Our dealers keep asking for a pneumatic mini slide for small assembly machines, something that moves a gripper or a part nest back and forth over a short distance. They sell from stock to all sorts of machine builders, so one version has to suit most of them. I reckon on 1,500 a year, used indoors on filtered air. Stroke is 30 mm, and the user must be able to trim at least 8 mm off it at each end. On 6 bar we need 446 N at the tooling in both directions, and it has to stand 10 bar. It should bring 6 kg to rest from 0.35 m/s, or 0.4 kg from 0.8 m/s, with no outside shock absorbers, and carry 1,080 N straight down on the middle of the tooling pattern anywhere in the stroke.

Retracted, keep it within 125 mm long, 115 wide and 70 high, and under 2.4 kg, because it often rides on another axis. Customers' tooling bolts on top with M6 on a 40 mm square, or on the front with M6 on 80 by 20, located by 12 mm centring sleeves. It bolts down on two points 40 mm apart, with M8 from below or M6 from above. Air fittings are G1/8 to ISO 1179-1, and people want to pipe it from the rear or the side. Leave somewhere to fit the usual 4 mm cylinder switches, with necks up to 2.9 mm.

Works cost should stay under €140, or the dealers have no margin. Remember we're a small machining and assembly shop. We can grind flats, plain rounds and straight-sided forms, but no curved profiles, and one fitter builds each unit with hand tools.

## Design

**Force under a low roof**

The return stroke sets the piston size, because the rod takes area away. I allow a tenth of the force for seal friction, so 446 N at 0.6 MPa needs about 825 mm² on the rod side.

A single 32 mm cylinder with a 10 mm rod has 726 mm² and pulls 435 N before any friction. A single 40 mm bore is strong enough, but with 3 mm of wall above and below it makes a 46 mm body. The guide and table need 29 mm on top, so that slide stands 75 mm high against 70. It also fills the middle, where I want to bolt the slide down.

Two 25 mm bores side by side give 982 mm² out and 825 mm² back, which is 589 N and 495 N at 6 bar. The body's deck lies at 31 mm and the table top at 60. With the bores 50 mm apart, 25 mm of metal stays between them for the mounting holes and the guide's screws. Speed asks little of the air: reaching 0.8 m/s in 15 mm takes 21 m/s², or 30 N for 1.4 kg.

**Where the stops go, and what that does to the guide**

A stop on the centre line would load the guide best, but the middle is full. Behind the body, a 34 mm stop makes the slide 107 + 34 = 141 mm long, and 125 is allowed. On the flanks, two 21 mm blocks beside bore mouths that span 78 mm make 120 mm, and 115 is allowed. So I cut away the table's rear corners and put one stop in each, 41 mm off the middle. The left one sits in a block on the body and stops the return. The right one rides in the table and meets a lug on the body at the end of the outward stroke.

The moving parts weigh about 1 kg. The stop must then absorb 7 × 0.35² / 2 = 0.43 J, or 1.4 × 0.8² / 2 = 0.45 J, with the air still pushing. I use a polyurethane tube that stands 3 mm proud of a steel cartridge. Its free length is 13 mm and its section 86 mm², so at 100 MPa it gives 660 N/mm. Air alone squeezes it by 0.9 mm. The rated impact squeezes it by about 2.3 mm, and as the material stiffens I reckon with 1.7 kN.

That force, 41 mm off the middle, puts 70 N m of yaw on the guide. A plain sliding guide is out before I get that far: at a friction of 0.1 the 1,080 N load costs 108 N, and I have 49 N to spare. In a row of nine rolling elements at 6 mm pitch, the end one takes 70,000 × 24 / 2,160 = 780 N sideways, or 1,100 N on a 45 degree flank. Pitch brings that to an estimated 1,400 N. A 5 mm ball on a flat flank would see about 8,300 MPa, twice what hardened bearing steel stands. An arched raceway would cure that, but we can't grind one. A crossed roller of 5 by 4.8 mm bears on a line 2.8 mm long: √(500 × 115,000 / (π × 2.5)) = 2,700 MPa against 4,000. So the guide has crossed rollers in flat ground vees, held in two moulded acetal cages.

Grinding the raceways straight into a steel table would save two rails. The aluminium table weighs about 0.39 kg, so steel adds 0.74 kg and takes the slide from 1.8 to about 2.6 kg. I keep the table in aluminium and screw in rails of 100Cr6, induction hardened on the flanks. A centre rail, 19 by 11 mm, is dowelled to the body. The right outer rail lies against the wall of the table's channel. The left one has a 0.5 mm gap behind it, and four M4 set screws push it over to take up the play.

The cages travel half as far as the table. At full extension they stop 2 mm short of their end plates, and the buffer's 3 mm of give uses 1.5 mm of that. The yoke stands 3.5 mm off the body for the same reason.

**Shapes that suit 1,500 a year**

Cut from solid, the body starts as 1.6 kg of aluminium and ends near 0.57 kg. I have it extruded in 6063-T6 with rough bores, sensor slots and two ribs, and mill the ribs back to the stop block and the lug. The table is extruded too. The yoke is a 12 mm plate with stepped forks, so it is milled from 6061-T6 bar. The bores are honed straight into the body, which saves tubes and tie rods. Extrusions, flat-ground vees and bores in the body are my main answers to the €140.

Pistons, glands, caps, stops and rods are turned. Cages, wear rings and buffers are moulded. The four small rail end plates are stamped, and the two centre ones laser cut. Rollers, seals, O-rings, magnets, PTFE-lined bushes, retaining rings and screws are bought.

The rods must not fight the guide. Each ends in a steel spool that sits in a fork of the yoke with 0.2 mm of radial play. The forks are open below, so the yoke drops over both spools.

**Air and switches**

Two 6 mm cross drillings join the chambers, one at each end, and each starts in a G1/8 port on the left side. At 0.8 m/s the air moves at 982 × 800 / 28.3 = 28 m/s in them. A second pair of ports at the rear reaches the same drillings, the retract one through a long 5 mm drilling plugged at the front. With the left flank 52 mm off the middle, like the right one, that port would sit at 44 mm. The cap's mouth would then cut its sealing face 5.9 mm from the axis, and a fitting would have to seal on its thread. So the body's left flank stands out to 56 mm and the port sits at 47, which leaves it a flat face 17.6 mm across. I plug the rear pair, and a user who pipes from the rear moves the plugs to the side. Two slots in the right flank, 4.2 mm round with 3.1 mm mouths, take the switches, which read a ring magnet on the piston. The slide has no wiring of its own.

**Building it**

The pistons go in from the front, followed by glands and retaining rings, then the spools and rear caps. Flats on the rod's nose hold it while its nut and screw are tightened. The fitter stacks the guide in the table on the bench and preloads it there, where the set screws are open to the key. The table goes down with the guide in it, the centre rail takes the body's dowels, and three M5 screws from the base hold that rail. Yoke and stops come last. A stop and its buffer can be changed from the rear without opening anything else.

**Check against the brief**

- Stroke 30 mm: met. Each stop screws in by 10 mm against the 8 asked, with 5.5 mm of its lock sleeve still engaged.
- 446 N both ways: to be tested. The return gives 495 N, which leaves 446 only if friction takes no more than a tenth.
- 10 bar: to be tested. Over the 26 mm gland seat the deck is 2 mm thick and sees 1 × 13 / 2 = 6.5 MPa.
- 6 kg at 0.35 m/s and 0.4 kg at 0.8 m/s: to be tested. By calculation the buffers take both at 6 bar. At 10 bar the outward push of 982 N adds 2.95 J over the 3 mm, and the buffer stores only 2.97 J, so about 0.43 J strikes the steel rim. What that blow puts on the rollers isn't shown. To stay off the rim the buffer must be stiffer than 755 N/mm, and the guide has to be recalculated with it before release.
- 1,080 N down: met. The worst place is full extension, with the load 24 mm ahead of the rollers' middle. The end roller takes about (108 + 216) / 0.707 = 460 N, or 1,550 MPa against 4,000, well under the impact case.
- Size: met, at 112.5 by 108 by 60 mm against 125 by 115 by 70. Mass: met, at about 1.8 kg against 2.4.
- M6 patterns, 12 mm sleeves and both ways of bolting down: met, with 40 by 40 mm on top, 80 by 20 on the front, and two M8 threads 40 mm apart whose 6.8 mm cores let an M6 through. G1/8 ports: met at the side and at the rear, each with a flat face at least 17.6 mm across. Switch slots: met for size; switching is to be tested.
- €140: not costed. Parts, machining, the fitter's time and the boxed valve have to be priced before release.

Some weak spots stay open. The table rests on an elastic buffer, so I expect it to repeat only to about 0.3 mm. The guide has no wipers and needs a clean place. I have yet to ask whether the dealers' customers can work with both; if not, the slide needs hard stops and wipers. An upright load drops when air is lost, and that one I don't accept: a pilot-operated check valve with a hand vent comes in the box with each slide. For upright use it must sit in the G1/8 port of the chamber that carries the load, with its pilot line taken from the other chamber's supply. The load must be propped before anyone opens that vent. Leakage past the valve and the piston seals has to be tested before release for such use, and the valve, which isn't in the model or its parts list yet, adds to the cost. The gaps at yoke and stops can pinch, and the machine must guard them. The slide has no cover there, so that hazard isn't closed until instructions packed with it demand the guard.

design.py (build123d, millimetres) builds the pieces and their assembly, and ends with product, the parts list, where each made piece names the folder of its shop programs. Its other words: bodies: what moves as one, the first standing still; joins: how the copies of a body hold; joints: a tree, each at 0 in the pose drawn; flexible: thin and springy; stops: copies that meet at the end of a range; couples: gears, screws, belts and cables; order: each copy with the way it comes from, and how far; show: about six seconds of the product at work; planet: wheels on a carrier; carries: the load of its use; yearly: how many are made in a year; spec: the ratings, loads, sizes and flows of such a product; drives: what moves each axis; tools: tool points with their payload. Part 1 of 2:

FILE: design.py
"""Twin-piston pneumatic mini slide: two 25 mm bores, 30 mm stroke, caged crossed-roller guide, elastic end stops."""

import math

from build123d import *


# x runs across the slide, y along the stroke from the body's rear face, z up from the base.
WIDTH = 104
HEIGHT = 60
STROKE = 30
BEVEL_W, BEVEL_H = 1.5, 2  # long upper edges of table, yoke and stop block
LEAD_IN = 0.3  # mouths of holes and ends of turned pieces
DRILL_POINT = 140
REAM_STOCK, REAM_RUN_OUT = 0.2, 0.6  # the drill is this much thinner, and goes this much deeper
TAP_LEAD, TAP_ROOM = 2.5, 1.5  # pitches that the tap runs past the full thread, and the drill past the tap

# Threads: major diameter, pitch, tap drill. Each ..._TAP_L is a length of full thread.
M2_5 = (2.5, 0.45, 2.05)
M3 = (3, 0.5, 2.5)
M4 = (4, 0.7, 3.3)
M5 = (5, 0.8, 4.2)
M6 = (6, 1, 5)
M8 = (8, 1.25, 6.8)
STOP_THREAD = (16, 1, 15)
CAP_THREAD = (27, 1, 26)
PORT_THREAD = (9.728, 0.907, 8.8)  # G1/8, ISO 228

# Body
BODY_L = 91.5  # leaves the yoke more room than the buffer gives
PORT_FLANK = 56  # the left flank stands out, so that the rear retract port's sealing face clears the cap's mouth
DECK_Z = 31
LEDGE_X, LEDGE_Z = 29, 34
TONGUE_W, TONGUE_H = 10, 0.5
RELIEF_X, RELIEF_DEPTH = (11.5, 15), 0.5  # beside the centre rail's seat
BLOCK_W, BLOCK_L, BLOCK_Z = 21, 18, 59
LUG_W, LUG_Z = 15, 54  # takes the forward stop
LUG_ROOT_R = 3  # under the face that is struck at every stroke
RECESS = ((46, 6), (50, 8.3), (52, 11))  # right flank: x, and half its height there
SLOT_X, SLOT_PITCH, SLOT_D, SLOT_MOUTH = 43.5, 8.6, 4.2, 3.1  # C-slots for 4 mm cylinder switches, whose necks are up to 2.9 wide
REAR_HOLES = ((0, 6, 8), (40, 30, 20))  # two plain blind holes: x, z, depth
REAR_HOLE_D = 5

# Cylinders
BORE_D, BORE_X, BORE_Z = 25, 25, 16
SEAT_D, SEAT_ANGLE = 26, 30  # each end opens out over a cone that leads the seals in
SEAT_CONE = (SEAT_D - BORE_D) / 2 / math.tan(math.radians(SEAT_ANGLE))
CAP_SEAT_L, CAP_TAP_L, CAP_MOUTH = 9.5, 5.5, 0.5  # lengths
GLAND_SEAT_L = 21  # takes in the front cross drilling, so that no seal is squeezed over its edges
CLIP_BORE_D, CLIP_BORE_L = 27, 7.5  # the gland's O-ring passes the ring's groove untouched
CLIP_Y, CLIP_T, CLIP_GROOVE_D, CLIP_GROOVE_W = 88, 1.2, 28.4, 1.3  # DIN 472 27 x 1.2

# Air passages
PORT_TAP_L = 8.5  # ISO 1179-1
EXTEND_PORT = (0, 21)  # rear face: x, z
RETRACT_PORT = (-47, 10)
EXTEND_Y, RETRACT_Y = 16.5, 74  # side ports and their cross drillings
CROSS_D, CROSS_L = 6, 71.4
GALLERY_D, GALLERY = 5, (-45.5, 9)  # takes air to the front chambers
GALLERY_PLUG_L, GALLERY_TAP_L, GALLERY_KEY = 8, 9, 3  # an M6 plug closes the gallery's front end
PLUG_L, PLUG_SUNK, PLUG_KEY = 5, 0.5, 5  # length

# Mounting
GRID = 40
GRID_Y = 37.5
GRID_SINK = 0.6
GRID_TAP_L = 10
CENTRING_D, CENTRING_L = 12, 2.6  # H7, for 12 mm centring sleeves
ACCESS_D, ACCESS_Y = 11, 24.5
MOUNT_HEAD_Z, MOUNT_TAP_L = 26, 15  # M6 from above or M8 from below
DOWEL_D, DOWEL_L, DOWEL_PRESS, DOWEL_SLIP, DOWEL_HOLE_L = 4, 10, 3.97, 4.03, 6  # ISO 2338

# Table
TABLE_Y, TABLE_L = 2, 93
TABLE_END = TABLE_Y + TABLE_L
LEG_Z = 32
WING_Z = 34.5
TAIL_W, KNEE_Z, TAIL_SLOPE = 55.5, 48, 15
SHOULDER_Y = 42.5
BAND_W, BAND_DEPTH, BAND_LINE = 23, 0.4, 0.8  # relieved middle, with a fine vee along each edge
CHANNEL_X, CHANNEL_Z, PRELOAD_GAP = 21.5, 42.5, 0.5
POCKET_W, POCKET_Y, POCKET_Z, POCKET_R = 17, 35, 55.5, 5  # the lug runs in it
PRELOAD_Z = 37.5
PRELOAD_SCREW_L, PRELOAD_ACCESS_D = 6, 4.3

# Yoke
YOKE_T, YOKE_W, YOKE_EDGE = 12, 103, 0.5
YOKE_BOTTOM = 1
YOKE_TOP = HEIGHT - BAND_DEPTH
YOKE_SCREW_X, YOKE_DOWEL_X, YOKE_SCREW_Z = (-27, -9, 9, 27), (-18, 18), 50
YOKE_SCREW_L, YOKE_HOLE_D, YOKE_HEAD_D, YOKE_HEAD_L, YOKE_TAP_L = 16, 6.6, 11, 6.5, 12
YOKE_MOUNT_Z = (BORE_Z, BORE_Z + GRID / 2)
FORK_W, FORK_RECESS_W, FORK_WEB_Y, FORK_WEB = 10.4, 19, 3.5, 4.5  # slots for the rod bushes
FLARE_W, FLARE_H, WEB_EDGE = 2.5, 6, 0.8  # lead the bushes in, across and along the stroke
NEST_W, NEST_H, NEST_L, NEST_R = 24, 14, 4, 4.5  # clears the centre rail's end while the rear buffer gives

# Guide
RAIL_W, RAIL_H, RAIL_Y, RAIL_L = 10.5, 10.5, 4, 88.5  # its front plate stays clear of the yoke
RAIL_X = CHANNEL_X - RAIL_W / 2
RAIL_SCREW_X, RAIL_SCREW_Y, RAIL_SCREW_PITCH, RAIL_SCREWS = 16, 12, 20, 4
RAIL_HEAD_D, RAIL_HEAD_L = 6.2, 3.3
RAIL_HOLE_D, RAIL_SCREW_L = 3.4, 20
# The stops lie off the middle, and the rated impact puts 70 N m of yaw on the guide. An end roller then bears 1400 N on a line 2.8 long:
# 2700 MPa of the 4000 allowed. Balls would need arched raceways; rollers run on flat ground vees
ROLLER_D, ROLLER_L, ROLLER_EDGE, ROLLER_X, ROLLER_PITCH, ROLLERS = 5, 4.8, 0.3, 10.25, 6, 9
ROLLER_Z, ROLLER_TILT = CHANNEL_Z - RAIL_H / 2, 45
VEE_DEPTH = ROLLER_D / 2 / math.sin(math.radians(ROLLER_TILT))  # from the rollers' centre line to where the flanks would meet
ROOT_R, ROOT_AT = 0.8, 2.65  # a round root takes the grease and the wheel's run-out
VEE_LEAD = 0.4  # each raceway's ends are flared
CENTRE_W, CENTRE_H, CENTRE_Y, CENTRE_L = 19, 11, 13, 80
CENTRE_GROOVE_W, CENTRE_GROOVE_H = 10.4, 0.8  # clears the tongue
CENTRE_SCREW_Y, CENTRE_DOWEL_Y = (37, 52, 81), (44.5, 87)
CENTRE_SCREW_L, CENTRE_HOLE_D, CENTRE_HEAD_D, CENTRE_HEAD_L = 35, 5.5, 10, 5.5  # driven from the base
CAGE_Y, CAGE_L, CAGE_H, CAGE_T, CAGE_R = 48.5, 55, 9.5, 1.2, 1
SPINE_W, SPINE_H = 4.5, 5.6  # a square on its corner, which lies in the vees and meets the end plates
WINDOW_W, WINDOW_L = 6.8, 5.2
PIP_AT, PIP_D, PIP_TIP_D, PIP_H = 1.1, 1.3, 0.5, 0.4  # a roller snaps past them by 0.2
PLATE_W, PLATE_H, PLATE_X = 9, 9.5, 16.75
PLATE_T = 1.9
PLATE_R = 1  # corners rounded for the punch
CENTRE_PLATE_W, CENTRE_PLATE_H, CENTRE_PLATE_PITCH = CENTRE_W, 8, 8
END_SCREW_L, END_HEAD_D, END_HOLE_D, END_SINK_D, END_TAP_L = 5, 4.7, 2.8, 4.9, 3.5  # ISO 7046 M2.5

# Rods and pistons
ROD_D, ROD_Y, ROD_L, ROD_TAP_L = 9.98, 39, 57.5, 10.5  # 10 f7, from its shoulder forward
ROD_NOSE_D, ROD_NOSE_L, ROD_CONE_L = 9, 5, 1.5  # the seal passes the nose untouched, and the cone leads it on
ROD_FLATS = 8  # on the nose, for a spanner
STUD_D, STUD_L, STUD_THREAD_L, STUD_EDGE = 6, 26.5, 11.5, 0.7
PISTON_D, PISTON_L, PISTON_HOLE_D, PISTON_EDGE = 24.5, 7, 6.1, 0.6
PISTON_GROOVE_D, PISTON_GROOVE_W = 18, 2.5  # for a 25 x 18 piston seal
CARRIER_L, CARRIER_FLANGE, CARRIER_MOUTH = 11, 1.6, 0.5
WEAR_D, WEAR_ID, WEAR_L, WEAR_GAP = 24.9, 22, 5, 1.5
MAGNET_D, MAGNET_ID, MAGNET_L = 24, 14, 4
SLIP = 0.1  # play of spigots in the bores, of the split wear ring on its seat and of the key in its socket
MAGNET_PLAY = 0.2  # the nut never clamps the magnet
CORD, CORD_DEPTH, CORD_GROOVE_W, CAP_RING_ID, GLAND_RING_ID = 1.5, 1.2, 2, 22, 23  # O-rings, squeezed 20 %
SPOOL_D, SPOOL_NECK_D, SPOOL_REAR, SPOOL_FRONT, SPOOL_PLAY = 18, 10, 2, 3.5, 0.2
SPOOL_LEAD = 1.2  # with the web's chamfer, the fork finds a rod that stands 2 off its place
SPOOL_L = SPOOL_REAR + FORK_WEB + SPOOL_PLAY + SPOOL_FRONT
SPOOL_HOLE_D, SPOOL_SINK_D, SPOOL_SCREW_L = 5.3, 11.2, 20  # ISO 10642 M5

# Glands and caps
GLAND_L, GLAND_NOSE_D, GLAND_NOSE_L, GLAND_GROOVE_AT = 15, 18, 4, 6.5
GLAND_Y = CLIP_Y - GLAND_L
GLAND_PLAY = 0.2  # between its cone and the bore's, so that the retaining ring always finds its groove
BEARING_D, BEARING_L, GLAND_LIP_D = 12, 8, 10.5  # H7, for a wrapped bush ISO 3547 10 x 12 x 8
ROD_SEAL_D, ROD_SEAL_L, ROD_SEAL_AT, GLAND_MOUTH_D = 16, 4, 9.5, 13.5  # for a 10 x 16 rod seal
CAP_COLLAR_D, GLAND_COLLAR_D = 25.8, 26.8
CAP_SUNK = 0.3
CAP_L, CAP_THREAD_L, CAP_GROOVE_AT = 13.7, 5, 10.7
CAP_POCKET_D, CAP_POCKET_L = 14, 5.5  # room for the piston's nut
PIN_D, PIN_PITCH, PIN_L = 4, 20, 4  # for a face spanner
CAP_TURNS = (17, 25)  # as tightened, left and right

# End stops
STOP_X, STOP_Z, STOP_SEAT_Y = 41, 46.5, 19.5
SLEEVE_AF, SLEEVE_L, SLEEVE_FACE_D = 19, 25, 21
SLEEVE_TURNS = (36, -3)  # as tightened, left and right
STOP_L, STOP_EDGE, STOP_KEY, STOP_KEY_L, STOP_PILOT_D, STOP_PILOT_L = 34, 0.7, 8, 7, 8.2, 9
# The buffer is polyurethane of 55 Shore D, about 100 MPa in compression. Air at 6 bar squeezes it by 0.9, and an impact of 0.45 J
# with the air still pushing by 2.3, at 1.7 kN. Only an overload presses it flush; it then fills 84 % of its seat, and the steel rim stops the table.
BUFFER_SEAT_D, BUFFER_SEAT_L, BUFFER_PROUD = 13, 13.5, 3
BUFFER_ROOT_D, BUFFER_NOSE_D, BUFFER_HOLE_D = 11.4, 11, 4
BEAD_D, BEAD_L, BEAD_LEAD, LIP_D, LIP_L = 12.4, 2, 0.8, 11.6, 1.5  # the buffer's foot snaps behind a lip
STRIKER_D, STRIKER_T, SHANK_D, SHANK_L, SHANK_GRIP, SHANK_HOLE_L = 15, 1.5, 6, 6, 0.03, 7
SHANK_RELIEF_D, SHANK_RELIEF_W, SHANK_LEAD = 5.5, 1.1, 1
NOSE_Y = SHOULDER_Y - STRIKER_T
STOP_Y = NOSE_Y - BUFFER_PROUD - STOP_L
LUG_Y = NOSE_Y + STROKE + STRIKER_T

BORES = [(-BORE_X, BORE_Z), (BORE_X, BORE_Z)]
GRID_ROWS = [GRID_Y, GRID_Y + GRID]
ACCESS_ROWS = [ACCESS_Y, ACCESS_Y + GRID]
RAIL_ROWS = [RAIL_SCREW_Y + k * RAIL_SCREW_PITCH for k in range(RAIL_SCREWS)]
ROLLER_ROW = [((k - (ROLLERS - 1) / 2) * ROLLER_PITCH, (-1) ** k) for k in range(ROLLERS)]  # place, and the way that it leans
TAIL_TOP_X = TAIL_W / 2 - (HEIGHT - KNEE_Z) * math.tan(math.radians(TAIL_SLOPE))
ON_BASE = (Align.CENTER, Align.CENTER, Align.MIN)


def top(x, y, z):
    return Location((x, y, z))


def below(x, y, z):
    return Location((x, y, z), (180, 0, 0))


def rear(x, y, z):
    return Location((x, y, z), (90, 0, 0))


def front(x, y, z):
    return Location((x, y, z), (-90, 0, 0))


def left(x, y, z):
    return Location((x, y, z), (0, -90, 0))


def right(x, y, z):
    return Location((x, y, z), (0, 90, 0))


def point_length(d):
    return d / 2 / math.tan(math.radians(DRILL_POINT / 2))


def tap_depth(thread, full):
    return round(full + TAP_LEAD * thread[1], 1)


def drill_depth(thread, full):
    return math.ceil(10 * (tap_depth(thread, full) + TAP_ROOM * thread[1])) / 10


def half_section(points):
    """A turned shape's half section, from (diameter, z) corners."""
    return Plane.XZ * Face(Wire.make_polygon([(d / 2, z) for d, z in points]))


class SteppedHole(BasePartObject):
    """A hole of (diameter, depth) steps, with a chamfered mouth; pointed if a drill ends it."""

    def __init__(self, *steps, mouth=LEAD_IN, pointed=False):
        corners, depth = [(0, 0)], mouth
        if mouth:
            corners.append((steps[0][0] + 2 * mouth, 0))
        for d, end in steps:
            corners += [(d, -depth), (d, -end)]
            depth = end
        corners.append((0, -depth - pointed * point_length(steps[-1][0])))
        super().__init__(Solid.revolve(half_section(corners), 360, Axis.Z), mode=Mode.SUBTRACT)


def tapped_hole(thread, full, mouth=LEAD_IN):
    SteppedHole((thread[0], tap_depth(thread, full)), (thread[2], drill_depth(thread, full)), mouth=mouth, pointed=True)


def reamed_hole(d, depth):
    SteppedHole((d, depth), (round(d - REAM_STOCK, 1), depth + REAM_RUN_OUT), pointed=True)


def body_outline():
    """The extruded section without its ribs and sensor slots: x, z."""
    deck = [(LEDGE_X, LEDGE_Z), (LEDGE_X, DECK_Z), (RELIEF_X[1], DECK_Z), (RELIEF_X[1], DECK_Z - RELIEF_DEPTH),
            (RELIEF_X[0], DECK_Z - RELIEF_DEPTH), (RELIEF_X[0], DECK_Z), (TONGUE_W / 2, DECK_Z), (TONGUE_W / 2, DECK_Z + TONGUE_H)]
    recess = [(x, BORE_Z - h) for x, h in RECESS[::-1]] + [(x, BORE_Z + h) for x, h in RECESS]
    return [(-PORT_FLANK, 0), (WIDTH / 2, 0), *recess, (WIDTH / 2, LEDGE_Z), *deck, *[(-x, z) for x, z in deck[::-1]], (-PORT_FLANK, LEDGE_Z)]


def block_outline():
    x = -WIDTH / 2
    return [(x, LEDGE_Z), (x + BLOCK_W, LEDGE_Z), (x + BLOCK_W, BLOCK_Z), (x + BEVEL_W, BLOCK_Z), (x, BLOCK_Z - BEVEL_H)]


def make_body():
    with BuildPart() as body:
        with BuildSketch(Plane.XZ):
            Polygon(*body_outline(), align=None)
            with Locations((SLOT_X, BORE_Z)), GridLocations(0, SLOT_PITCH, 1, 2):
                Circle(SLOT_D / 2, mode=Mode.SUBTRACT)
                Rectangle(SLOT_D, SLOT_MOUTH, align=(Align.MIN, Align.CENTER), mode=Mode.SUBTRACT)
        extrude(amount=-BODY_L)

        # Stop block and lug: what is left of the section's two ribs
        with BuildSketch(Plane.XZ.offset(-STOP_SEAT_Y)):
            Polygon(*block_outline(), align=None)
        extrude(amount=-BLOCK_L)
        with Locations((STOP_X, (LUG_Y + BODY_L) / 2, LEDGE_Z)):
            Box(LUG_W, BODY_L - LUG_Y, LUG_Z - LEDGE_Z, align=ON_BASE)
        fillet(body.edges().sort_by_distance((STOP_X, LUG_Y, LEDGE_Z))[0], LUG_ROOT_R)
        with Locations(rear(-STOP_X, STOP_SEAT_Y, STOP_Z)):
            SteppedHole((STOP_THREAD[0], BLOCK_L))
        with Locations(rear(STOP_X, LUG_Y, STOP_Z)):
            SteppedHole((SHANK_D, BODY_L - LUG_Y))

        # Bores, with the cap's thread at the rear and the gland's seat and ring groove at the front
        tapped, seat, mouth = tap_depth(CAP_THREAD, CAP_TAP_L), BODY_L - GLAND_SEAT_L, BODY_L - CLIP_BORE_L
        bore = [(0, 0), (CAP_THREAD[0] + 2 * CAP_MOUTH, 0), (CAP_THREAD[0], CAP_MOUTH), (CAP_THREAD[0], tapped), (SEAT_D, tapped),
                (SEAT_D, CAP_SEAT_L), (BORE_D, CAP_SEAT_L + SEAT_CONE), (BORE_D, seat - SEAT_CONE), (SEAT_D, seat), (SEAT_D, mouth - SEAT_CONE),
                (CLIP_BORE_D, mouth), (CLIP_BORE_D, CLIP_Y), (CLIP_GROOVE_D, CLIP_Y), (CLIP_GROOVE_D, CLIP_Y + CLIP_GROOVE_W),
                (CLIP_BORE_D, CLIP_Y + CLIP_GROOVE_W), (CLIP_BORE_D, BODY_L - CAP_MOUTH), (CLIP_BORE_D + 2 * CAP_MOUTH, BODY_L), (0, BODY_L)]
        for x, z in BORES:
            revolve(front(x, 0, z) * half_section(bore), Axis((x, 0, z), (0, 1, 0)), mode=Mode.SUBTRACT)

        # G1/8 ports: the rear pair, and a side pair whose drillings join both bores
        side_ports = [left(-PORT_FLANK, EXTEND_Y, EXTEND_PORT[1]), left(-PORT_FLANK, RETRACT_Y, RETRACT_PORT[1])]
        with Locations(*[rear(x, 0, z) for x, z in (EXTEND_PORT, RETRACT_PORT)], *side_ports):
            tapped_hole(PORT_THREAD, PORT_TAP_L)
        with Locations(*side_ports):
            SteppedHole((CROSS_D, CROSS_L), mouth=0, pointed=True)
        with Locations(rear(EXTEND_PORT[0], 0, EXTEND_PORT[1])):
            SteppedHole((GALLERY_D, EXTEND_Y), mouth=0, pointed=True)
        with Locations(front(GALLERY[0], BODY_L, GALLERY[1])):
            SteppedHole((GALLERY_D, BODY_L - 1), mouth=0)
            tapped_hole(M6, GALLERY_TAP_L)
        for x, z, depth in REAR_HOLES:
            with Locations(rear(x, 0, z)):
                SteppedHole((REAR_HOLE_D, depth), pointed=True)

        # Centre rail's screws and dowels, and the two mounting holes
        tongue = DECK_Z + TONGUE_H
        with Locations(*[below(0, y, 0) for y in CENTRE_SCREW_Y]):
            SteppedHole((CENTRE_HEAD_D, CENTRE_HEAD_L), (CENTRE_HOLE_D, tongue))
        with Locations(*[top(0, y, tongue) for y in CENTRE_DOWEL_Y]):
            reamed_hole(DOWEL_PRESS, DOWEL_HOLE_L)
        with Locations(*[top(0, y, tongue) for y in ACCESS_ROWS]):
            SteppedHole((ACCESS_D, tongue - MOUNT_HEAD_Z), mouth=0)
        with Locations(*[below(0, y, 0) for y in ACCESS_ROWS]):
            SteppedHole((CENTRING_D, CENTRING_L), (M8[0], tap_depth(M8, MOUNT_TAP_L)), (M8[2], tongue))
    return body.part


def table_outline():
    """The extruded section: x, z."""
    half = [(TAIL_W / 2, LEG_Z), (TAIL_W / 2, WING_Z), (WIDTH / 2, WING_Z), (WIDTH / 2, HEIGHT - BEVEL_H), (WIDTH / 2 - BEVEL_W, HEIGHT),
            ((BAND_W + BAND_LINE) / 2, HEIGHT), (BAND_W / 2, HEIGHT - BAND_LINE), ((BAND_W - BAND_LINE) / 2, HEIGHT - BAND_DEPTH)]
    wall = -CHANNEL_X - PRELOAD_GAP
    return [*half, *[(-x, z) for x, z in half[::-1]], (wall, LEG_Z), (wall, CHANNEL_Z), (CHANNEL_X, CHANNEL_Z), (CHANNEL_X, LEG_Z)]


def make_table():
    with BuildPart() as table:
        with BuildSketch(Plane.XZ.offset(-TABLE_Y)):
            Polygon(*table_outline(), align=None)
        extrude(amount=-TABLE_L)

        # The rear corners are cut away for the stops, and leave the tail
        for side, shoulder in ((-1, SHOULDER_Y), (1, STOP_SEAT_Y)):
            corner = [(TAIL_W / 2, LEG_Z), (WIDTH, LEG_Z), (WIDTH, HEIGHT), (TAIL_TOP_X, HEIGHT), (TAIL_W / 2, KNEE_Z)]
            with BuildSketch(Plane.XZ.offset(-shoulder)):
                Polygon(*[(side * x, z) for x, z in corner[::side]], align=None)
            extrude(amount=shoulder, mode=Mode.SUBTRACT)

        # Pocket for the body's lug, thread for the forward stop and seat for the rear stop's striker
        with BuildSketch(Plane.XY.offset(POCKET_Z)):
            with Locations((STOP_X, POCKET_Y)):
                RectangleRounded(POCKET_W, TABLE_L, POCKET_R, align=(Align.CENTER, Align.MIN))
        extrude(amount=WING_Z - POCKET_Z, mode=Mode.SUBTRACT)
        with Locations(rear(STOP_X, STOP_SEAT_Y, STOP_Z)):
            SteppedHole((STOP_THREAD[0], POCKET_Y + POCKET_R - STOP_SEAT_Y))
        with Locations(rear(-STOP_X, SHOULDER_Y, STOP_Z)):
            reamed_hole(SHANK_D, SHANK_HOLE_L)

        # Top: M6 square, centring recesses, access holes and rail screws
        with Locations(top(0, GRID_Y + GRID / 2, HEIGHT)), GridLocations(GRID, GRID, 2, 2):
            tapped_hole(M6, GRID_TAP_L, mouth=GRID_SINK)
        with Locations(*[top(0, y, HEIGHT - BAND_DEPTH) for y in GRID_ROWS]):
            SteppedHole((CENTRING_D, CENTRING_L))
        with Locations(*[top(0, y, HEIGHT - BAND_DEPTH) for y in ACCESS_ROWS]):
            SteppedHole((ACCESS_D, HEIGHT - LEG_Z), mouth=LEAD_IN / 2)
        with Locations(*[top(side * RAIL_SCREW_X, y, HEIGHT) for side in (-1, 1) for y in RAIL_ROWS]):
            CounterBoreHole(RAIL_HOLE_D / 2, RAIL_HEAD_D / 2, RAIL_HEAD_L, HEIGHT - LEG_Z)

        # Preload screws in the left leg; the front two are reached through the wing
        with Locations(*[left(-TAIL_W / 2, y, PRELOAD_Z) for y in RAIL_ROWS]):
            SteppedHole((M4[0], TAIL_W / 2 - CHANNEL_X), mouth=0)
        with Locations(*[left(-WIDTH / 2, y, PRELOAD_Z) for y in RAIL_ROWS if y > SHOULDER_Y]):
            SteppedHole((PRELOAD_ACCESS_D, (WIDTH - TAIL_W) / 2), mouth=0)

        # Yoke screws and dowels
        with Locations(*[front(x, TABLE_END, YOKE_SCREW_Z) for x in YOKE_SCREW_X]):
            tapped_hole(M6, YOKE_TAP_L)
        with Locations(*[front(x, TABLE_END, YOKE_SCREW_Z) for x in YOKE_DOWEL_X]):
            reamed_hole(DOWEL_PRESS, DOWEL_HOLE_L)
    return table.part


def yoke_outline():
    half = [(YOKE_W / 2, YOKE_BOTTOM), (YOKE_W / 2, YOKE_TOP - BEVEL_H), (YOKE_W / 2 - BEVEL_W, YOKE_TOP)]
    return [*half, *[(-x, z) for x, z in half[::-1]]]


def fork(width):
    """Slots for both rod bushes, which open downward in a flare."""
    with BuildSketch() as slots:
        with Locations(*[(x, 0) for x, z in BORES]):
            SlotCenterToCenter(2 * BORE_Z, width, rotation=90)
            Polygon((-width / 2 - FLARE_W, YOKE_BOTTOM), (width / 2 + FLARE_W, YOKE_BOTTOM),
                    (width / 2, YOKE_BOTTOM + FLARE_H), (-width / 2, YOKE_BOTTOM + FLARE_H), align=None)
    return slots.sketch


def make_yoke():
    """Its rear face lies at y = 0."""
    with BuildPart() as yoke:
        with BuildSketch(Plane.XZ):
            Polygon(*yoke_outline(), align=None)
        extrude(amount=-YOKE_T)
        chamfer(yoke.faces().sort_by(Axis.Y)[-1].edges(), YOKE_EDGE)

        # Forks for the rod bushes: a chamfered web between two recesses
        for start, depth in ((0, FORK_WEB_Y), (FORK_WEB_Y + FORK_WEB, YOKE_T)):
            extrude(Plane.XZ.offset(-start) * fork(FORK_RECESS_W), amount=depth, dir=(0, 1, 0), mode=Mode.SUBTRACT)
        extrude(Plane.XZ * fork(FORK_W), amount=YOKE_T, dir=(0, 1, 0), mode=Mode.SUBTRACT)
        chamfer(yoke.edges(Select.LAST).filter_by(Plane.XZ).filter_by(lambda edge: edge.center().Z > YOKE_BOTTOM + WEB_EDGE), WEB_EDGE)

        # Nest for the centre rail's end
        with BuildSketch(Plane.XZ):
            with Locations((0, DECK_Z + CENTRE_H / 2)):
                RectangleRounded(NEST_W, NEST_H, NEST_R)
        extrude(amount=-NEST_L, mode=Mode.SUBTRACT)

        # Screws and dowels into the table, and the front mounting pattern
        with Locations(*[front(x, YOKE_T, YOKE_SCREW_Z) for x in YOKE_SCREW_X]):
            SteppedHole((YOKE_HEAD_D, YOKE_HEAD_L), (YOKE_HOLE_D, YOKE_T))
        with Locations(*[front(x, YOKE_T, YOKE_SCREW_Z) for x in YOKE_DOWEL_X]):
            SteppedHole((DOWEL_SLIP, YOKE_T))
        with Locations(*[front(x, YOKE_T, z) for x in (-GRID, GRID) for z in YOKE_MOUNT_Z]):
            SteppedHole((M6[0], YOKE_T))
        with Locations(*[front(0, YOKE_T, z) for z in YOKE_MOUNT_Z]):
            SteppedHole((CENTRING_D, CENTRING_L))
    return yoke.part


def raceway(x, z, way, length):
    """A square vee with a round root, along y; it points along way from the rollers' centre line at x, z, and a cone flares each end."""
    foot = ROOT_AT + ROOT_R / 2
    with BuildPart() as vee:
        with BuildSketch(Plane.XZ):
            with Locations(Location((x, z), 90 - 90 * way)):
                Polygon((0, -VEE_DEPTH), (foot, foot - VEE_DEPTH), (foot, VEE_DEPTH - foot), (0, VEE_DEPTH), align=None)
                with Locations((ROOT_AT, 0)):
                    Circle(ROOT_R)
        extrude(amount=-length)
        with Locations(*[Location((x, y, z), (0, 90 * way, 0)) for y in (0, length)]):
            Cone(VEE_DEPTH + VEE_LEAD, 0, VEE_DEPTH + VEE_LEAD, align=ON_BASE)
    return vee.part


def make_centre_rail():
    # Its rear end lies at y = 0 and its seat at z = 0
    height = ROLLER_Z - DECK_Z
    with BuildPart() as rail:
        with BuildSketch(Plane.XZ):
            Rectangle(CENTRE_W, CENTRE_H, align=(Align.CENTER, Align.MIN))
            Rectangle(CENTRE_GROOVE_W, 2 * CENTRE_GROOVE_H, mode=Mode.SUBTRACT)
        extrude(amount=-CENTRE_L)
        for side in (-1, 1):
            add(raceway(side * ROLLER_X, height, -side, CENTRE_L), mode=Mode.SUBTRACT)
        with Locations(*[top(0, y - CENTRE_Y, CENTRE_H) for y in ACCESS_ROWS]):
            SteppedHole((ACCESS_D, CENTRE_H))
        with Locations(*[below(0, y - CENTRE_Y, CENTRE_GROOVE_H) for y in CENTRE_SCREW_Y]):
            SteppedHole((M5[0], CENTRE_H))
        with Locations(*[below(0, y - CENTRE_Y, CENTRE_GROOVE_H) for y in CENTRE_DOWEL_Y]):
            SteppedHole((DOWEL_SLIP, CENTRE_H))
        with Locations(rear(0, 0, height), front(0, CENTRE_L, height)), GridLocations(CENTRE_PLATE_PITCH, 0, 2, 1):
            tapped_hole(M2_5, END_TAP_L, mouth=0)
    return rail.part


def make_outer_rail():
    """The right rail, about the middle of its rear end; turned over it is the left one."""
    with BuildPart() as rail:
        with BuildSketch(Plane.XZ):
            Rectangle(RAIL_W, RAIL_H)
        extrude(amount=-RAIL_L)
        add(raceway(ROLLER_X - RAIL_X, 0, 1, RAIL_L), mode=Mode.SUBTRACT)
        with Locations(*[top(RAIL_SCREW_X - RAIL_X, y - RAIL_Y, RAIL_H / 2) for y in RAIL_ROWS]):
            Hole(M3[0] / 2, RAIL_H)
        with Locations(rear(PLATE_X - RAIL_X, 0, 0), front(PLATE_X - RAIL_X, RAIL_L, 0)):
            tapped_hole(M2_5, END_TAP_L, mouth=0)
    return rail.part


def make_end_plate():
    with BuildPart() as plate:
        with BuildSketch():
            RectangleRounded(PLATE_W, PLATE_H, PLATE_R)
        extrude(amount=PLATE_T)
        with Locations((0, 0, PLATE_T)):
            CounterSinkHole(END_HOLE_D / 2, END_SINK_D / 2, counter_sink_angle=90)
    return plate.part


def make_centre_plate():
    # One at each end keeps the cages on the centre rail
    with BuildPart() as plate:
        with BuildSketch():
            RectangleRounded(CENTRE_PLATE_W, CENTRE_PLATE_H, PLATE_R)
        extrude(amount=PLATE_T)
        with Locations((0, 0, PLATE_T)), GridLocations(CENTRE_PLATE_PITCH, 0, 2, 1):
            CounterSinkHole(END_HOLE_D / 2, END_SINK_D / 2, counter_sink_angle=90)
    return plate.part


def pip_places():
    """Two in each window, on opposite walls: one above the roller, one below it. Neither lies over the other, so the cage draws from its mould."""
    return [(way * lean * PIP_AT, y + way * WINDOW_L / 2, way * PIP_AT) for y, lean in ROLLER_ROW for way in (1, -1)]


def make_cage():
    # The rollers snap into its windows, crossed in turn, and run freely there
    with BuildPart() as cage:
        with BuildSketch():
            RectangleRounded(CAGE_H, CAGE_L, CAGE_R)
        extrude(amount=CAGE_T / 2, both=True)
        with BuildSketch(Plane.XZ):
            Rectangle(SPINE_W, SPINE_W, rotation=ROLLER_TILT)
            Rectangle(CAGE_H, SPINE_H, mode=Mode.INTERSECT)
        extrude(amount=CAGE_L / 2, both=True)
        with Locations(*[(0, y) for y, lean in ROLLER_ROW]):
            Box(WINDOW_W, WINDOW_L, SPINE_H, mode=Mode.SUBTRACT)
        with Locations(*[(rear if z > 0 else front)(x, y, z) for x, y, z in pip_places()]):
            Cone(PIP_D / 2, PIP_TIP_D / 2, PIP_H, align=ON_BASE)
    return cage.part


def rod_profile():
    nose = ROD_L - ROD_NOSE_L
    return [(ROD_D, nose - ROD_CONE_L), (ROD_NOSE_D, nose), (ROD_NOSE_D, ROD_L - LEAD_IN), (ROD_NOSE_D - 2 * LEAD_IN, ROD_L)]


def make_rod():
    # Its shoulder lies at z = 0, the piston's stud below
    with BuildPart() as rod:
        revolve(half_section([(0, -STUD_L), (STUD_D - 2 * STUD_EDGE, -STUD_L), (STUD_D, STUD_EDGE - STUD_L), (STUD_D, 0), (ROD_D, 0),
                              *rod_profile(), (0, ROD_L)]), Axis.Z)
        with Locations((0, 0, ROD_L - ROD_NOSE_L)), PolarLocations(ROD_FLATS / 2, 2):
            Box(ROD_D, ROD_D, ROD_NOSE_L, align=(Align.MIN, Align.CENTER, Align.MIN), mode=Mode.SUBTRACT)
        with Locations((0, 0, ROD_L)):
            tapped_hole(M5, ROD_TAP_L)
    return rod.part


def make_piston():
    # Its rear face lies at z = 0
    land = (PISTON_L - PISTON_GROOVE_W) / 2
    with BuildPart() as piston:
        Cylinder(PISTON_D / 2, PISTON_L, align=ON_BASE)
        chamfer(piston.edges().filter_by(GeomType.CIRCLE), PISTON_EDGE)
        revolve(half_section([(PISTON_GROOVE_D, land), (BORE_D, land), (BORE_D, PISTON_L - land), (PISTON_GROOVE_D, PISTON_L - land)]), Axis.Z, mode=Mode.SUBTRACT)
        with Locations((0, 0, PISTON_L)):
            SteppedHole((STUD_D + 2 * CORD_DEPTH, CORD_GROOVE_W), (PISTON_HOLE_D, PISTON_L))
    return piston.part


def carrier_profile():
    hub, ring_seat, flange = MAGNET_ID - MAGNET_PLAY, MAGNET_L + MAGNET_PLAY, CARRIER_L - CARRIER_FLANGE
    return [(hub - 2 * LEAD_IN, 0), (hub, LEAD_IN), (hub, ring_seat),
            (WEAR_ID - SLIP - 2 * LEAD_IN, ring_seat), (WEAR_ID - SLIP, ring_seat + LEAD_IN), (WEAR_ID - SLIP, flange),
            (PISTON_D, flange), (PISTON_D, CARRIER_L - LEAD_IN), (PISTON_D - 2 * LEAD_IN, CARRIER_L)]


def make_carrier():
    # Seats for the magnet and the wear ring; its rear face lies at z = 0
    with BuildPart() as carrier:
        revolve(half_section([(0, 0), *carrier_profile(), (0, CARRIER_L)]), Axis.Z)
        with Locations((0, 0, CARRIER_L)):
            SteppedHole((PISTON_HOLE_D, CARRIER_L), mouth=CARRIER_MOUTH)
    return carrier.part


def make_wear_ring():
    # Split, so that it can swell
    with BuildPart() as ring:
        with BuildSketch():
            Circle(WEAR_D / 2)
            Circle(WEAR_ID / 2, mode=Mode.SUBTRACT)
            Rectangle(WEAR_D, WEAR_GAP, align=(Align.MIN, Align.CENTER), mode=Mode.SUBTRACT)
        extrude(amount=WEAR_L)
    return ring.part


def cone_at(wide, d):
    """How far beyond its wide end a seat's cone has narrowed to d."""
    return (wide - d) / 2 / math.tan(math.radians(SEAT_ANGLE))


def cord_groove(bore, start):
    """The groove for an O-ring that seals in that bore."""
    floor = bore - 2 * CORD_DEPTH
    return half_section([(floor, start), (bore, start), (bore, start + CORD_GROOVE_W), (floor, start + CORD_GROOVE_W)])


def gland_profile():
    seat, spigot = BODY_L - CLIP_BORE_L + GLAND_PLAY - GLAND_Y, SEAT_D - SLIP
    return [(GLAND_NOSE_D - 2 * LEAD_IN, 0), (GLAND_NOSE_D, LEAD_IN), (GLAND_NOSE_D, GLAND_NOSE_L),
            (spigot - 2 * LEAD_IN, GLAND_NOSE_L), (spigot, GLAND_NOSE_L + LEAD_IN), (spigot, seat - cone_at(CLIP_BORE_D, spigot)),
            (GLAND_COLLAR_D, seat - cone_at(CLIP_BORE_D, GLAND_COLLAR_D)), (GLAND_COLLAR_D, GLAND_L)]


def make_gland():
    # Its nose, at z = 0, lets the air pass round it
    with BuildPart() as gland:
        revolve(half_section([(0, 0), *gland_profile(), (0, GLAND_L)]), Axis.Z)
        revolve(cord_groove(SEAT_D, GLAND_GROOVE_AT), Axis.Z, mode=Mode.SUBTRACT)
        with Locations(below(0, 0, 0)):
            SteppedHole((BEARING_D, BEARING_L), (GLAND_LIP_D, ROD_SEAL_AT), (ROD_SEAL_D, ROD_SEAL_AT + ROD_SEAL_L))
        with Locations((0, 0, GLAND_L)):
            SteppedHole((GLAND_MOUTH_D, GLAND_L - ROD_SEAL_AT))
    return gland.part


def cap_profile():
    seat, spigot, d = CAP_SEAT_L - CAP_SUNK, BORE_D - SLIP, CAP_THREAD[0]
    run_out = (d - CAP_COLLAR_D) / 2
    return [(d - 2 * LEAD_IN, 0), (d, LEAD_IN), (d, CAP_THREAD_L - run_out), (CAP_COLLAR_D, CAP_THREAD_L), (CAP_COLLAR_D, seat + cone_at(SEAT_D, CAP_COLLAR_D)),
            (spigot, seat + cone_at(SEAT_D, spigot)), (spigot, CAP_L - LEAD_IN), (spigot - 2 * LEAD_IN, CAP_L)]


def make_cap():
    """Its outer face lies at z = 0; it is screwed down onto the bore's cone."""
    with BuildPart() as cap:
        revolve(half_section([(0, 0), *cap_profile(), (0, CAP_L)]), Axis.Z)
        revolve(cord_groove(BORE_D, CAP_GROOVE_AT), Axis.Z, mode=Mode.SUBTRACT)
        with Locations((0, 0, CAP_L)):
            SteppedHole((CAP_POCKET_D, CAP_POCKET_L), mouth=0)
        with Locations(below(0, 0, 0)), GridLocations(PIN_PITCH, 0, 2, 1):
            SteppedHole((PIN_D, PIN_L), mouth=0, pointed=True)
    return cap.part


def make_spool():
    # The rod bush: it floats in the yoke's fork
    neck_end = SPOOL_L - SPOOL_FRONT
    with BuildPart() as spool:
        revolve(half_section([(0, 0), (SPOOL_D, 0), (SPOOL_D, SPOOL_REAR), (SPOOL_NECK_D, SPOOL_REAR), (SPOOL_NECK_D, neck_end),
                              (SPOOL_D, neck_end), (SPOOL_D, SPOOL_L), (0, SPOOL_L)]), Axis.Z)
        rims = spool.edges().filter_by(GeomType.CIRCLE).group_by(SortBy.RADIUS)[-1].sort_by(Axis.Z)
        chamfer(rims[1:3], SPOOL_LEAD)
        rims = spool.edges().filter_by(GeomType.CIRCLE).group_by(SortBy.RADIUS)[-1].sort_by(Axis.Z)
        chamfer([rims[0], rims[-1]], LEAD_IN)
        with Locations((0, 0, SPOOL_L)):
            CounterSinkHole(SPOOL_HOLE_D / 2, SPOOL_SINK_D / 2, counter_sink_angle=90)
    return spool.part


def make_cartridge():
    # The adjustable stop: key socket at z = 0, buffer seat at the nose
    with BuildPart() as stop:
        Cylinder(STOP_THREAD[0] / 2, STOP_L, align=ON_BASE)
        chamfer(stop.edges().filter_by(GeomType.CIRCLE), STOP_EDGE)
        with Locations((0, 0, STOP_L)):
            SteppedHole((BUFFER_SEAT_D, BUFFER_SEAT_L - BEAD_L - LIP_L), (LIP_D, BUFFER_SEAT_L - BEAD_L), (BEAD_D, BUFFER_SEAT_L))
        with Locations(below(0, 0, 0)):
            SteppedHole((STOP_PILOT_D, STOP_PILOT_L), mouth=STOP_EDGE, pointed=True)
        with BuildSketch():
            RegularPolygon((STOP_KEY + SLIP) / 2, 6, major_radius=False)
        extrude(amount=STOP_KEY_L, mode=Mode.SUBTRACT)
    return stop.part


def make_sleeve():
    """The long lock nut of a stop."""
    corner = SLEEVE_AF / math.cos(math.radians(30)) + 1
    drop = (corner - SLEEVE_FACE_D) / 2 * math.tan(math.radians(30))
    with BuildPart() as sleeve:
        with BuildSketch():
            RegularPolygon(SLEEVE_AF / 2, 6, major_radius=False)
        extrude(amount=SLEEVE_L)
        revolve(half_section([(0, 0), (SLEEVE_FACE_D, 0), (corner, drop), (corner, SLEEVE_L - drop), (SLEEVE_FACE_D, SLEEVE_L), (0, SLEEVE_L)]),
                Axis.Z, mode=Mode.INTERSECT)
        with Locations((0, 0, SLEEVE_L), below(0, 0, 0)):
            SteppedHole((STOP_THREAD[0], SLEEVE_L))
    return sleeve.part


def make_buffer():
    # The stop's elastic nose
    length = BUFFER_SEAT_L + BUFFER_PROUD
    with BuildPart() as buffer:
        revolve(half_section([(0, 0), (BEAD_D - 2 * BEAD_LEAD, 0), (BEAD_D, BEAD_LEAD), (BEAD_D, BEAD_L), (BUFFER_ROOT_D, BEAD_L),
                              (BUFFER_NOSE_D, length), (0, length)]), Axis.Z)
        Hole(BUFFER_HOLE_D / 2)
    return buffer.part


def make_striker():
    # A hardened button; the underside of its head lies at z = 0
    d = SHANK_D + SHANK_GRIP
    with BuildPart() as striker:
        revolve(half_section([(0, -SHANK_L), (d - 2 * LEAD_IN, -SHANK_L), (d, SHANK_LEAD - SHANK_L), (d, -SHANK_RELIEF_W), (SHANK_RELIEF_D, -SHANK_RELIEF_W),
                              (SHANK_RELIEF_D, 0), (STRIKER_D, 0), (STRIKER_D, STRIKER_T), (0, STRIKER_T)]), Axis.Z)
    return striker.part


# Bought parts


def key_socket(across, depth, z):
    return Solid.extrude(Plane.XY.offset(z) * Face(Wire.make_polygon(
        [Vector(across / math.sqrt(3), 0).rotate(Axis.Z, 60 * k) for k in range(6)])), (0, 0, -depth))


def make_cap_screw(d, length, head, key):
    """ISO 4762"""
    with BuildPart() as screw:
        revolve(half_section([(0, -length), (0.8 * d, -length), (d, 0.1 * d - length), (d, 0), (head, 0), (head, 0.9 * d), (head - 0.2 * d, d), (0, d)]), Axis.Z)
        add(key_socket(key, 0.55 * d, d), mode=Mode.SUBTRACT)
    return screw.part


def make_spool_screw():
    """ISO 10642 M5"""
    d = M5[0]
    with BuildPart() as screw:
        revolve(half_section([(0, -SPOOL_SCREW_L), (d - 1, -SPOOL_SCREW_L), (d, 0.5 - SPOOL_SCREW_L), (d, (d - SPOOL_SINK_D) / 2), (SPOOL_SINK_D, 0), (0, 0)]), Axis.Z)
        add(key_socket(3, 2.2, 0), mode=Mode.SUBTRACT)
    return screw.part


def make_end_screw():
    """ISO 7046 M2.5, cross recess"""
    d = M2_5[0]
    with BuildPart() as screw:
        revolve(half_section([(0, -END_SCREW_L), (d - 0.5, -END_SCREW_L), (d, 0.25 - END_SCREW_L), (d, (d - END_HEAD_D) / 2), (END_HEAD_D, 0), (0, 0)]), Axis.Z)
        for plane in (Plane.XZ, Plane.YZ):
            with BuildSketch(plane):
                Polygon((-1.45, 0), (-0.4, -1.5), (0.4, -1.5), (1.45, 0), align=None)
            extrude(amount=0.35, both=True, mode=Mode.SUBTRACT)
    return screw.part


def make_socket_plug(d, length, key):
    """A headless screw with a key socket: ISO 4026, or a plug."""
    with BuildPart() as plug:
        revolve(half_section([(0, -length), (d - 0.9, -length), (d, 0.45 - length), (d, -0.3), (d - 0.6, 0), (0, 0)]), Axis.Z)
        add(key_socket(key, min(0.6 * d, length - 1.5), 0), mode=Mode.SUBTRACT)
    return plug.part


def make_nut():
    """ISO 7040 M6, with its nylon collar"""
    with BuildPart() as nut:
        with BuildSketch():
            RegularPolygon(5, 6, major_radius=False)
        extrude(amount=5.2)
        with Locations((0, 0, 5.2)):
            Cone(4.7, 4, 1.8, align=ON_BASE)
        Hole(M6[0] / 2)
    return nut.part


def make_dowel():
    with BuildPart() as dowel:
        Cylinder(DOWEL_D / 2, DOWEL_L, align=ON_BASE)
        chamfer(dowel.edges().filter_by(GeomType.CIRCLE), DOWEL_D / 10)
    return dowel.part


def make_roller():
    with BuildPart() as roller:
        Cylinder(ROLLER_D / 2, ROLLER_L)
        chamfer(roller.edges().filter_by(GeomType.CIRCLE), ROLLER_EDGE)
    return roller.part


def make_o_ring(bore):
    with BuildPart() as ring:
        Torus((bore + CORD) / 2, CORD / 2)
    return ring.part


def make_ring(outside, inside, length):
    with BuildPart() as ring:
        Cylinder(outside / 2, length, align=ON_BASE)
        Hole(inside / 2)
    return ring.part


def make_piston_seal():
    """Drawn free: it is squeezed between its groove and the bore."""
    inside, outside = PISTON_GROOVE_D - 0.4, BORE_D + 0.6
    with BuildPart() as seal:
        with BuildSketch(Plane.XZ):
            with Locations(((inside + outside) / 4, 0)):
                SlotOverall((outside - inside) / 2, PISTON_GROOVE_W - 0.5)
        revolve(axis=Axis.Z)
    return seal.part


def make_rod_seal():
    """Drawn free: the sealing lip faces the chamber, the wiper lip outward."""
    end = ROD_SEAL_L - 0.2
    with BuildPart() as seal:
        revolve(half_section([(10.4, 0.2), (11.8, 0.2), (13, 1.8), (14.2, 0.2), (ROD_SEAL_D, 0.2), (ROD_SEAL_D + 0.5, 0.9), (ROD_SEAL_D, 2), (ROD_SEAL_D - 0.2, end + 0.2),
                              (12.8, end + 0.2), (11, 5.6), (9.7, 5.6), (10.6, end), (10.6, 2.2), (9.4, 0.9)]), Axis.Z)
    return seal.part


def make_circlip():
    """DIN 472 27 x 1.2, as it sits in its groove"""
    with BuildPart() as clip:
        with BuildSketch():
            Circle(CLIP_GROOVE_D / 2)
            with Locations((0.5, 0)):
                Circle(CLIP_GROOVE_D / 2 - 2.3, mode=Mode.SUBTRACT)
            with PolarLocations(11.5, 2, -24, 96):
                Circle(2)
                Circle(1, mode=Mode.SUBTRACT)
            Polygon((0, 0), (CLIP_GROOVE_D, -6.5), (CLIP_GROOVE_D, 6.5), align=None, mode=Mode.SUBTRACT)
        extrude(amount=CLIP_T)
    return clip.part


if __name__ == "__main__":
    SIDES = (-1, 1)
    piston_y = ROD_Y - CARRIER_L - PISTON_L
    spool_y = ROD_Y + ROD_L
    plate_sink = PLATE_T - (END_SINK_D - END_HEAD_D) / 2
    rail_ends = [face(side * PLATE_X, y, ROLLER_Z) for face, y in ((rear, RAIL_Y), (front, RAIL_Y + RAIL_L)) for side in SIDES]
    centre_ends = [rear(0, CENTRE_Y, ROLLER_Z), front(0, CENTRE_Y + CENTRE_L, ROLLER_Z)]
    rows = [left(-ROLLER_X, CAGE_Y, ROLLER_Z), right(ROLLER_X, CAGE_Y, ROLLER_Z) * Rot(0, 0, 180)]
    windows = [Location((side * ROLLER_X, CAGE_Y + y, ROLLER_Z), (0, -side * lean * ROLLER_TILT, 0)) for side in SIDES for y, lean in ROLLER_ROW]

    def in_bores(y):
        return [front(x, y, z) for x, z in BORES]

    def in_stops(y):
        return [front(side * STOP_X, y, STOP_Z) for side in SIDES]

    outer_rail, end_plate, cage, rod, piston, carrier = make_outer_rail(), make_end_plate(), make_cage(), make_rod(), make_piston(), make_carrier()
    wear_ring, gland, cap, spool, cartridge = make_wear_ring(), make_gland(), make_cap(), make_spool(), make_cartridge()
    sleeve, buffer, striker, centre_plate = make_sleeve(), make_buffer(), make_striker(), make_centre_plate()
    rail_screw = make_cap_screw(M3[0], RAIL_SCREW_L, 5.5, 2.5)
    centre_screw = make_cap_screw(M5[0], CENTRE_SCREW_L, 8.5, 4)
    yoke_screw = make_cap_screw(M6[0], YOKE_SCREW_L, 10, 5)
    preload_screw = make_socket_plug(M4[0], PRELOAD_SCREW_L, 2)
    port_plug = make_socket_plug(PORT_THREAD[0], PLUG_L, PLUG_KEY)
    end_screw, spool_screw, nut, dowel, roller = make_end_screw(), make_spool_screw(), make_nut(), make_dowel(), make_roller()
    cap_ring, gland_ring, stud_ring = make_o_ring(CAP_RING_ID), make_o_ring(GLAND_RING_ID), make_o_ring(STUD_D)
    magnet, bearing = make_ring(MAGNET_D, MAGNET_ID, MAGNET_L), make_ring(BEARING_D + 0.04, ROD_D + 0.06, BEARING_L)
    piston_seal, rod_seal, circlip = make_piston_seal(), make_rod_seal(), make_circlip()

    assembly = Compound(children=[
        Location() * make_body(),  # Body-1
        Location() * make_table(),  # Table-1
        Location((0, TABLE_END, 0)) * make_yoke(),  # Yoke-1
        Location((0, CENTRE_Y, DECK_Z)) * make_centre_rail(),  # Centre rail-1
        Location((-RAIL_X, RAIL_Y, ROLLER_Z), (0, 180, 0)) * outer_rail,  # Outer rail-1
        Location((RAIL_X, RAIL_Y, ROLLER_Z)) * outer_rail,  # Outer rail-2
        *[place * end_plate for place in rail_ends],  # Rail end plate
        *[place * centre_plate for place in centre_ends],  # Centre end plate
        *[place * cage for place in rows],  # Roller cage
        *[place * roller for place in windows],  # Guide roller
        *[place * rod for place in in_bores(ROD_Y)],  # Rod
        *[place * carrier for place in in_bores(ROD_Y - CARRIER_L)],  # Magnet carrier
        *[place * Rot(0, 0, -90) * wear_ring for place in in_bores(ROD_Y - CARRIER_FLANGE - WEAR_L)],  # Wear ring
        *[place * magnet for place in in_bores(ROD_Y - CARRIER_L + MAGNET_PLAY)],  # Ring magnet
        *[place * piston for place in in_bores(piston_y)],  # Piston
        *[place * piston_seal for place in in_bores(piston_y + PISTON_L / 2)],  # Piston seal
        *[place * stud_ring for place in in_bores(piston_y + PISTON_L - CORD_GROOVE_W / 2)],  # Stud O-ring
        *[rear(x, piston_y, z) * nut for x, z in BORES],  # Piston nut
        *[place * gland for place in in_bores(GLAND_Y)],  # Gland
        *[place * bearing for place in in_bores(GLAND_Y)],  # Rod bearing
        *[place * rod_seal for place in in_bores(GLAND_Y + ROD_SEAL_AT)],  # Rod seal
        *[place * gland_ring for place in in_bores(GLAND_Y + GLAND_GROOVE_AT + CORD_GROOVE_W / 2)],  # Gland O-ring
        *[place * Rot(0, 0, 90) * circlip for place in in_bores(CLIP_Y)],  # Retaining ring
        *[place * Rot(0, 0, turn) * cap for place, turn in zip(in_bores(CAP_SUNK), CAP_TURNS)],  # Rear cap
        *[place * cap_ring for place in in_bores(CAP_SUNK + CAP_GROOVE_AT + CORD_GROOVE_W / 2)],  # Bore O-ring
        *[place * spool for place in in_bores(spool_y)],  # Rod bush
        *[place * spool_screw for place in in_bores(spool_y + SPOOL_L)],  # Rod screw
        *[place * cartridge for place in in_stops(STOP_Y)],  # Stop cartridge
        *[place * buffer for place in in_stops(STOP_Y + STOP_L - BUFFER_SEAT_L)],  # Buffer
        *[place * Rot(0, 0, turn) * sleeve for place, turn in zip(in_stops(STOP_SEAT_Y - SLEEVE_L), SLEEVE_TURNS)],  # Stop sleeve
        rear(-STOP_X, SHOULDER_Y, STOP_Z) * striker,  # Striker-1
        rear(STOP_X, LUG_Y, STOP_Z) * striker,  # Striker-2
        *[top(side * RAIL_SCREW_X, y, HEIGHT - RAIL_HEAD_L) * rail_screw for side in SIDES for y in RAIL_ROWS],  # Rail screw
        *[below(0, y, CENTRE_HEAD_L) * centre_screw for y in CENTRE_SCREW_Y],  # Centre rail screw
        *[front(x, TABLE_END + YOKE_T - YOKE_HEAD_L, YOKE_SCREW_Z) * yoke_screw for x in YOKE_SCREW_X],  # Yoke screw
        *[left(-CHANNEL_X - PRELOAD_SCREW_L, y, PRELOAD_Z) * preload_screw for y in RAIL_ROWS],  # Preload screw
        *[place * Pos(0, 0, plate_sink) * end_screw for place in rail_ends],  # End screw
        *[place * Pos(side * CENTRE_PLATE_PITCH / 2, 0, plate_sink) * end_screw for place in centre_ends for side in SIDES],  # End screw
        *[top(0, y, DECK_Z + TONGUE_H - DOWEL_L / 2) * dowel for y in CENTRE_DOWEL_Y],  # Dowel
        *[front(x, TABLE_END - DOWEL_L / 2, YOKE_SCREW_Z) * dowel for x in YOKE_DOWEL_X],  # Dowel
        *[rear(x, PLUG_SUNK, z) * port_plug for x, z in (EXTEND_PORT, RETRACT_PORT)],  # Port plug
        front(GALLERY[0], BODY_L - PLUG_SUNK, GALLERY[1]) * make_socket_plug(M6[0], GALLERY_PLUG_L, GALLERY_KEY),  # Gallery plug-1
    ])


def copies(name, *numbers):
    return [f"{name}-{n}" for n in numbers]


def both(*names):
    return [copy for name in names for copy in copies(name, 1, 2)]


def rollers_of(n):
    return copies("Guide roller", *range((n - 1) * ROLLERS + 1, n * ROLLERS + 1))


def thread(size, male, start, end):
    return {"male": male, "d": size[0], "pitch": size[1], "from": list(start), "to": list(end)}


def put(names, way=None, travel=30):
    return {"put": [names] if isinstance(names, str) else names, **({"from": way, "travel": travel} if way else {})}


UP, DOWN, AHEAD, BEHIND, LEFTWARD = [0, 0, 1], [0, 0, -1], [0, 1, 0], [0, -1, 0], [-1, 0, 0]


def cylinder_steps(n):
    """One cylinder: piston stack, gland, rod bush and cap. The flats hold the rod while its nut and its screw are tightened."""
    return [
        {"group": f"sealed piston {n}", "steps": [put(f"Piston-{n}"), put(f"Piston seal-{n}", BEHIND, 10), put(f"Stud O-ring-{n}", AHEAD, 10)]},
        {"group": f"rod {n}", "steps": [put(f"Rod-{n}"), put(f"Magnet carrier-{n}", BEHIND), put(f"Wear ring-{n}", BEHIND), put(f"Ring magnet-{n}", BEHIND),
                                       put(f"@sealed piston {n}", BEHIND), put(f"Piston nut-{n}", BEHIND, 10)]},
        put(f"@rod {n}", AHEAD, BODY_L),
        {"group": f"gland {n}", "steps": [put(f"Gland-{n}"), put(f"Rod bearing-{n}", BEHIND, 15), put(f"Rod seal-{n}", AHEAD, 10), put(f"Gland O-ring-{n}", BEHIND, 15)]},
        put(f"@gland {n}", AHEAD),
        put(f"Retaining ring-{n}", AHEAD, 10),
        put(f"Rod bush-{n}", AHEAD, 10),
        put(f"Rod screw-{n}", AHEAD),
        {"group": f"cap {n}", "steps": [put(f"Rear cap-{n}"), put(f"Bore O-ring-{n}", AHEAD, 10)]},
        put(f"@cap {n}", BEHIND, 20),
    ]


def laid_in(group):
    """Into the table's channel, and then sideways into the raceway on its right."""
    return {"put": [f"@{group}"], "path": [[-ROLLER_D, 0, 0], [0, 0, -2 * RAIL_H]]}


def table_steps():
    """The guide is stacked in the table, which lies on its right side, and is preloaded there, where nothing covers the preload screws."""
    return [
        *[{"group": f"cage {n}", "steps": [put(f"Roller cage-{n}"), put(rollers_of(n), LEFTWARD, 10)]} for n in (1, 2)],
        {"group": "centre rail", "steps": [put("Centre rail-1"), put("Centre end plate-1", BEHIND, 10), put(copies("End screw", 5, 6), BEHIND, 10),
                                           put("Centre end plate-2", AHEAD, 10), put(copies("End screw", 7, 8), AHEAD, 10)]},
        {"group": "table", "steps": [
            put("Table-1"), put("Striker-1", BEHIND, 15),
            put("Outer rail-2", DOWN, 15), put(copies("Rail screw", 5, 6, 7, 8), UP),
            laid_in("cage 2"), laid_in("centre rail"), laid_in("cage 1"),
            # The left rail slides in along the channel's wall, clear of the rollers
            {"put": ["Outer rail-1"], "path": [[SLIP - PRELOAD_GAP, 0, 0], [0, -TABLE_L, 0]]},
            put(copies("Rail end plate", 1, 2), BEHIND, 10), put(copies("End screw", 1, 2), BEHIND, 10),
            put(copies("Rail end plate", 3, 4), AHEAD, 10), put(copies("End screw", 3, 4), AHEAD, 10),
            # Each preload screw is set to 0.1 N m while rollers lie behind it; the left rail's screws then keep the setting
            put(copies("Preload screw", 1, 2, 3, 4), LEFTWARD, 35), put(copies("Rail screw", 1, 2, 3, 4), UP)]},
        put("@table", UP, HEIGHT), put(copies("Centre rail screw", 1, 2, 3), DOWN, 40),
    ]


def stop_steps(n):
    return [{"group": f"stop {n}", "steps": [put(f"Stop cartridge-{n}"), put(f"Buffer-{n}", AHEAD, 10)]},
            put(f"@stop {n}", BEHIND, 50), put(f"Stop sleeve-{n}", BEHIND)]


CAGES = [(1, -1, "left cage"), (2, 1, "right cage")]
ROLLER_SPIN = math.degrees(1 / ROLLER_D)  # for each mm of the table
BAR = 6  # nominal pressure
PUSH = round(2 * math.pi / 4 * BORE_D ** 2 * BAR / 10)
PULL = round(2 * math.pi / 4 * (BORE_D ** 2 - ROD_D ** 2) * BAR / 10)
ANODISED, OXIDE = "#b4b7b6 satin anodised aluminium", "#565958 oxidised steel"

# Supply: air at 1 to 10 bar from the machine's 5/2 valve, through the two G1/8 side ports. The rear one extends, the front one retracts.
# The slide has no wiring of its own; the sensor slots take the user's 24 V switches, and the machine's dump valve stops it.
# For upright use, the check valve from the box goes into the port of the chamber that carries the load; it isn't drawn.
# It stands by itself, and in use is bolted down by its base. The gaps that close at the yoke and at the stops can pinch: the machine guards them.
# All screws and both rear caps are set with threadlocker, and guide and bores are greased; neither is drawn
product = {
    "name": "Twin-piston pneumatic mini slide 25-30",
    "yearly": 1500,
    "pieces": {
        "Body": {"folder": "body", "material": "aluminium 6063-T6", "finish": ANODISED,
                 "threads": [*[thread(CAP_THREAD, False, (x, 0, z), (x, CAP_TAP_L, z)) for x, z in BORES],
                             thread(STOP_THREAD, False, (-STOP_X, STOP_SEAT_Y, STOP_Z), (-STOP_X, STOP_SEAT_Y + BLOCK_L, STOP_Z))]},
        "Table": {"folder": "table", "material": "aluminium 6063-T6", "finish": ANODISED,
                  "threads": [thread(STOP_THREAD, False, (STOP_X, STOP_SEAT_Y, STOP_Z), (STOP_X, POCKET_Y, STOP_Z))]},
        "Yoke": {"folder": "yoke", "material": "aluminium 6061-T6", "finish": ANODISED},
        "Centre rail": {"folder": "centre_rail", "material": "bearing steel 100Cr6", "finish": "steel"},
        "Outer rail": {"folder": "outer_rail", "material": "bearing steel 100Cr6", "finish": "steel"},
        "Rail end plate": {"folder": "end_plate", "material": "steel DC01", "finish": OXIDE},
        "Centre end plate": {"folder": "centre_plate", "material": "steel DC01", "finish": OXIDE},
        "Roller cage": {"folder": "cage", "material": "acetal (POM)", "finish": "white plastic", "flexible": True},  # its thin posts spring aside as the rollers snap in
        "Rod": {"folder": "rod", "material": "stainless steel 303", "finish": "stainless steel"},
        "Magnet carrier": {"folder": "carrier", "material": "brass C360", "finish": "brass"},
        "Wear ring": {"folder": "wear_ring", "material": "acetal (POM)", "finish": "white plastic"},
        "Piston": {"folder": "piston", "material": "aluminium 6061-T6", "finish": "aluminium"},
        "Gland": {"folder": "gland", "material": "aluminium 6061-T6", "finish": "aluminium"},
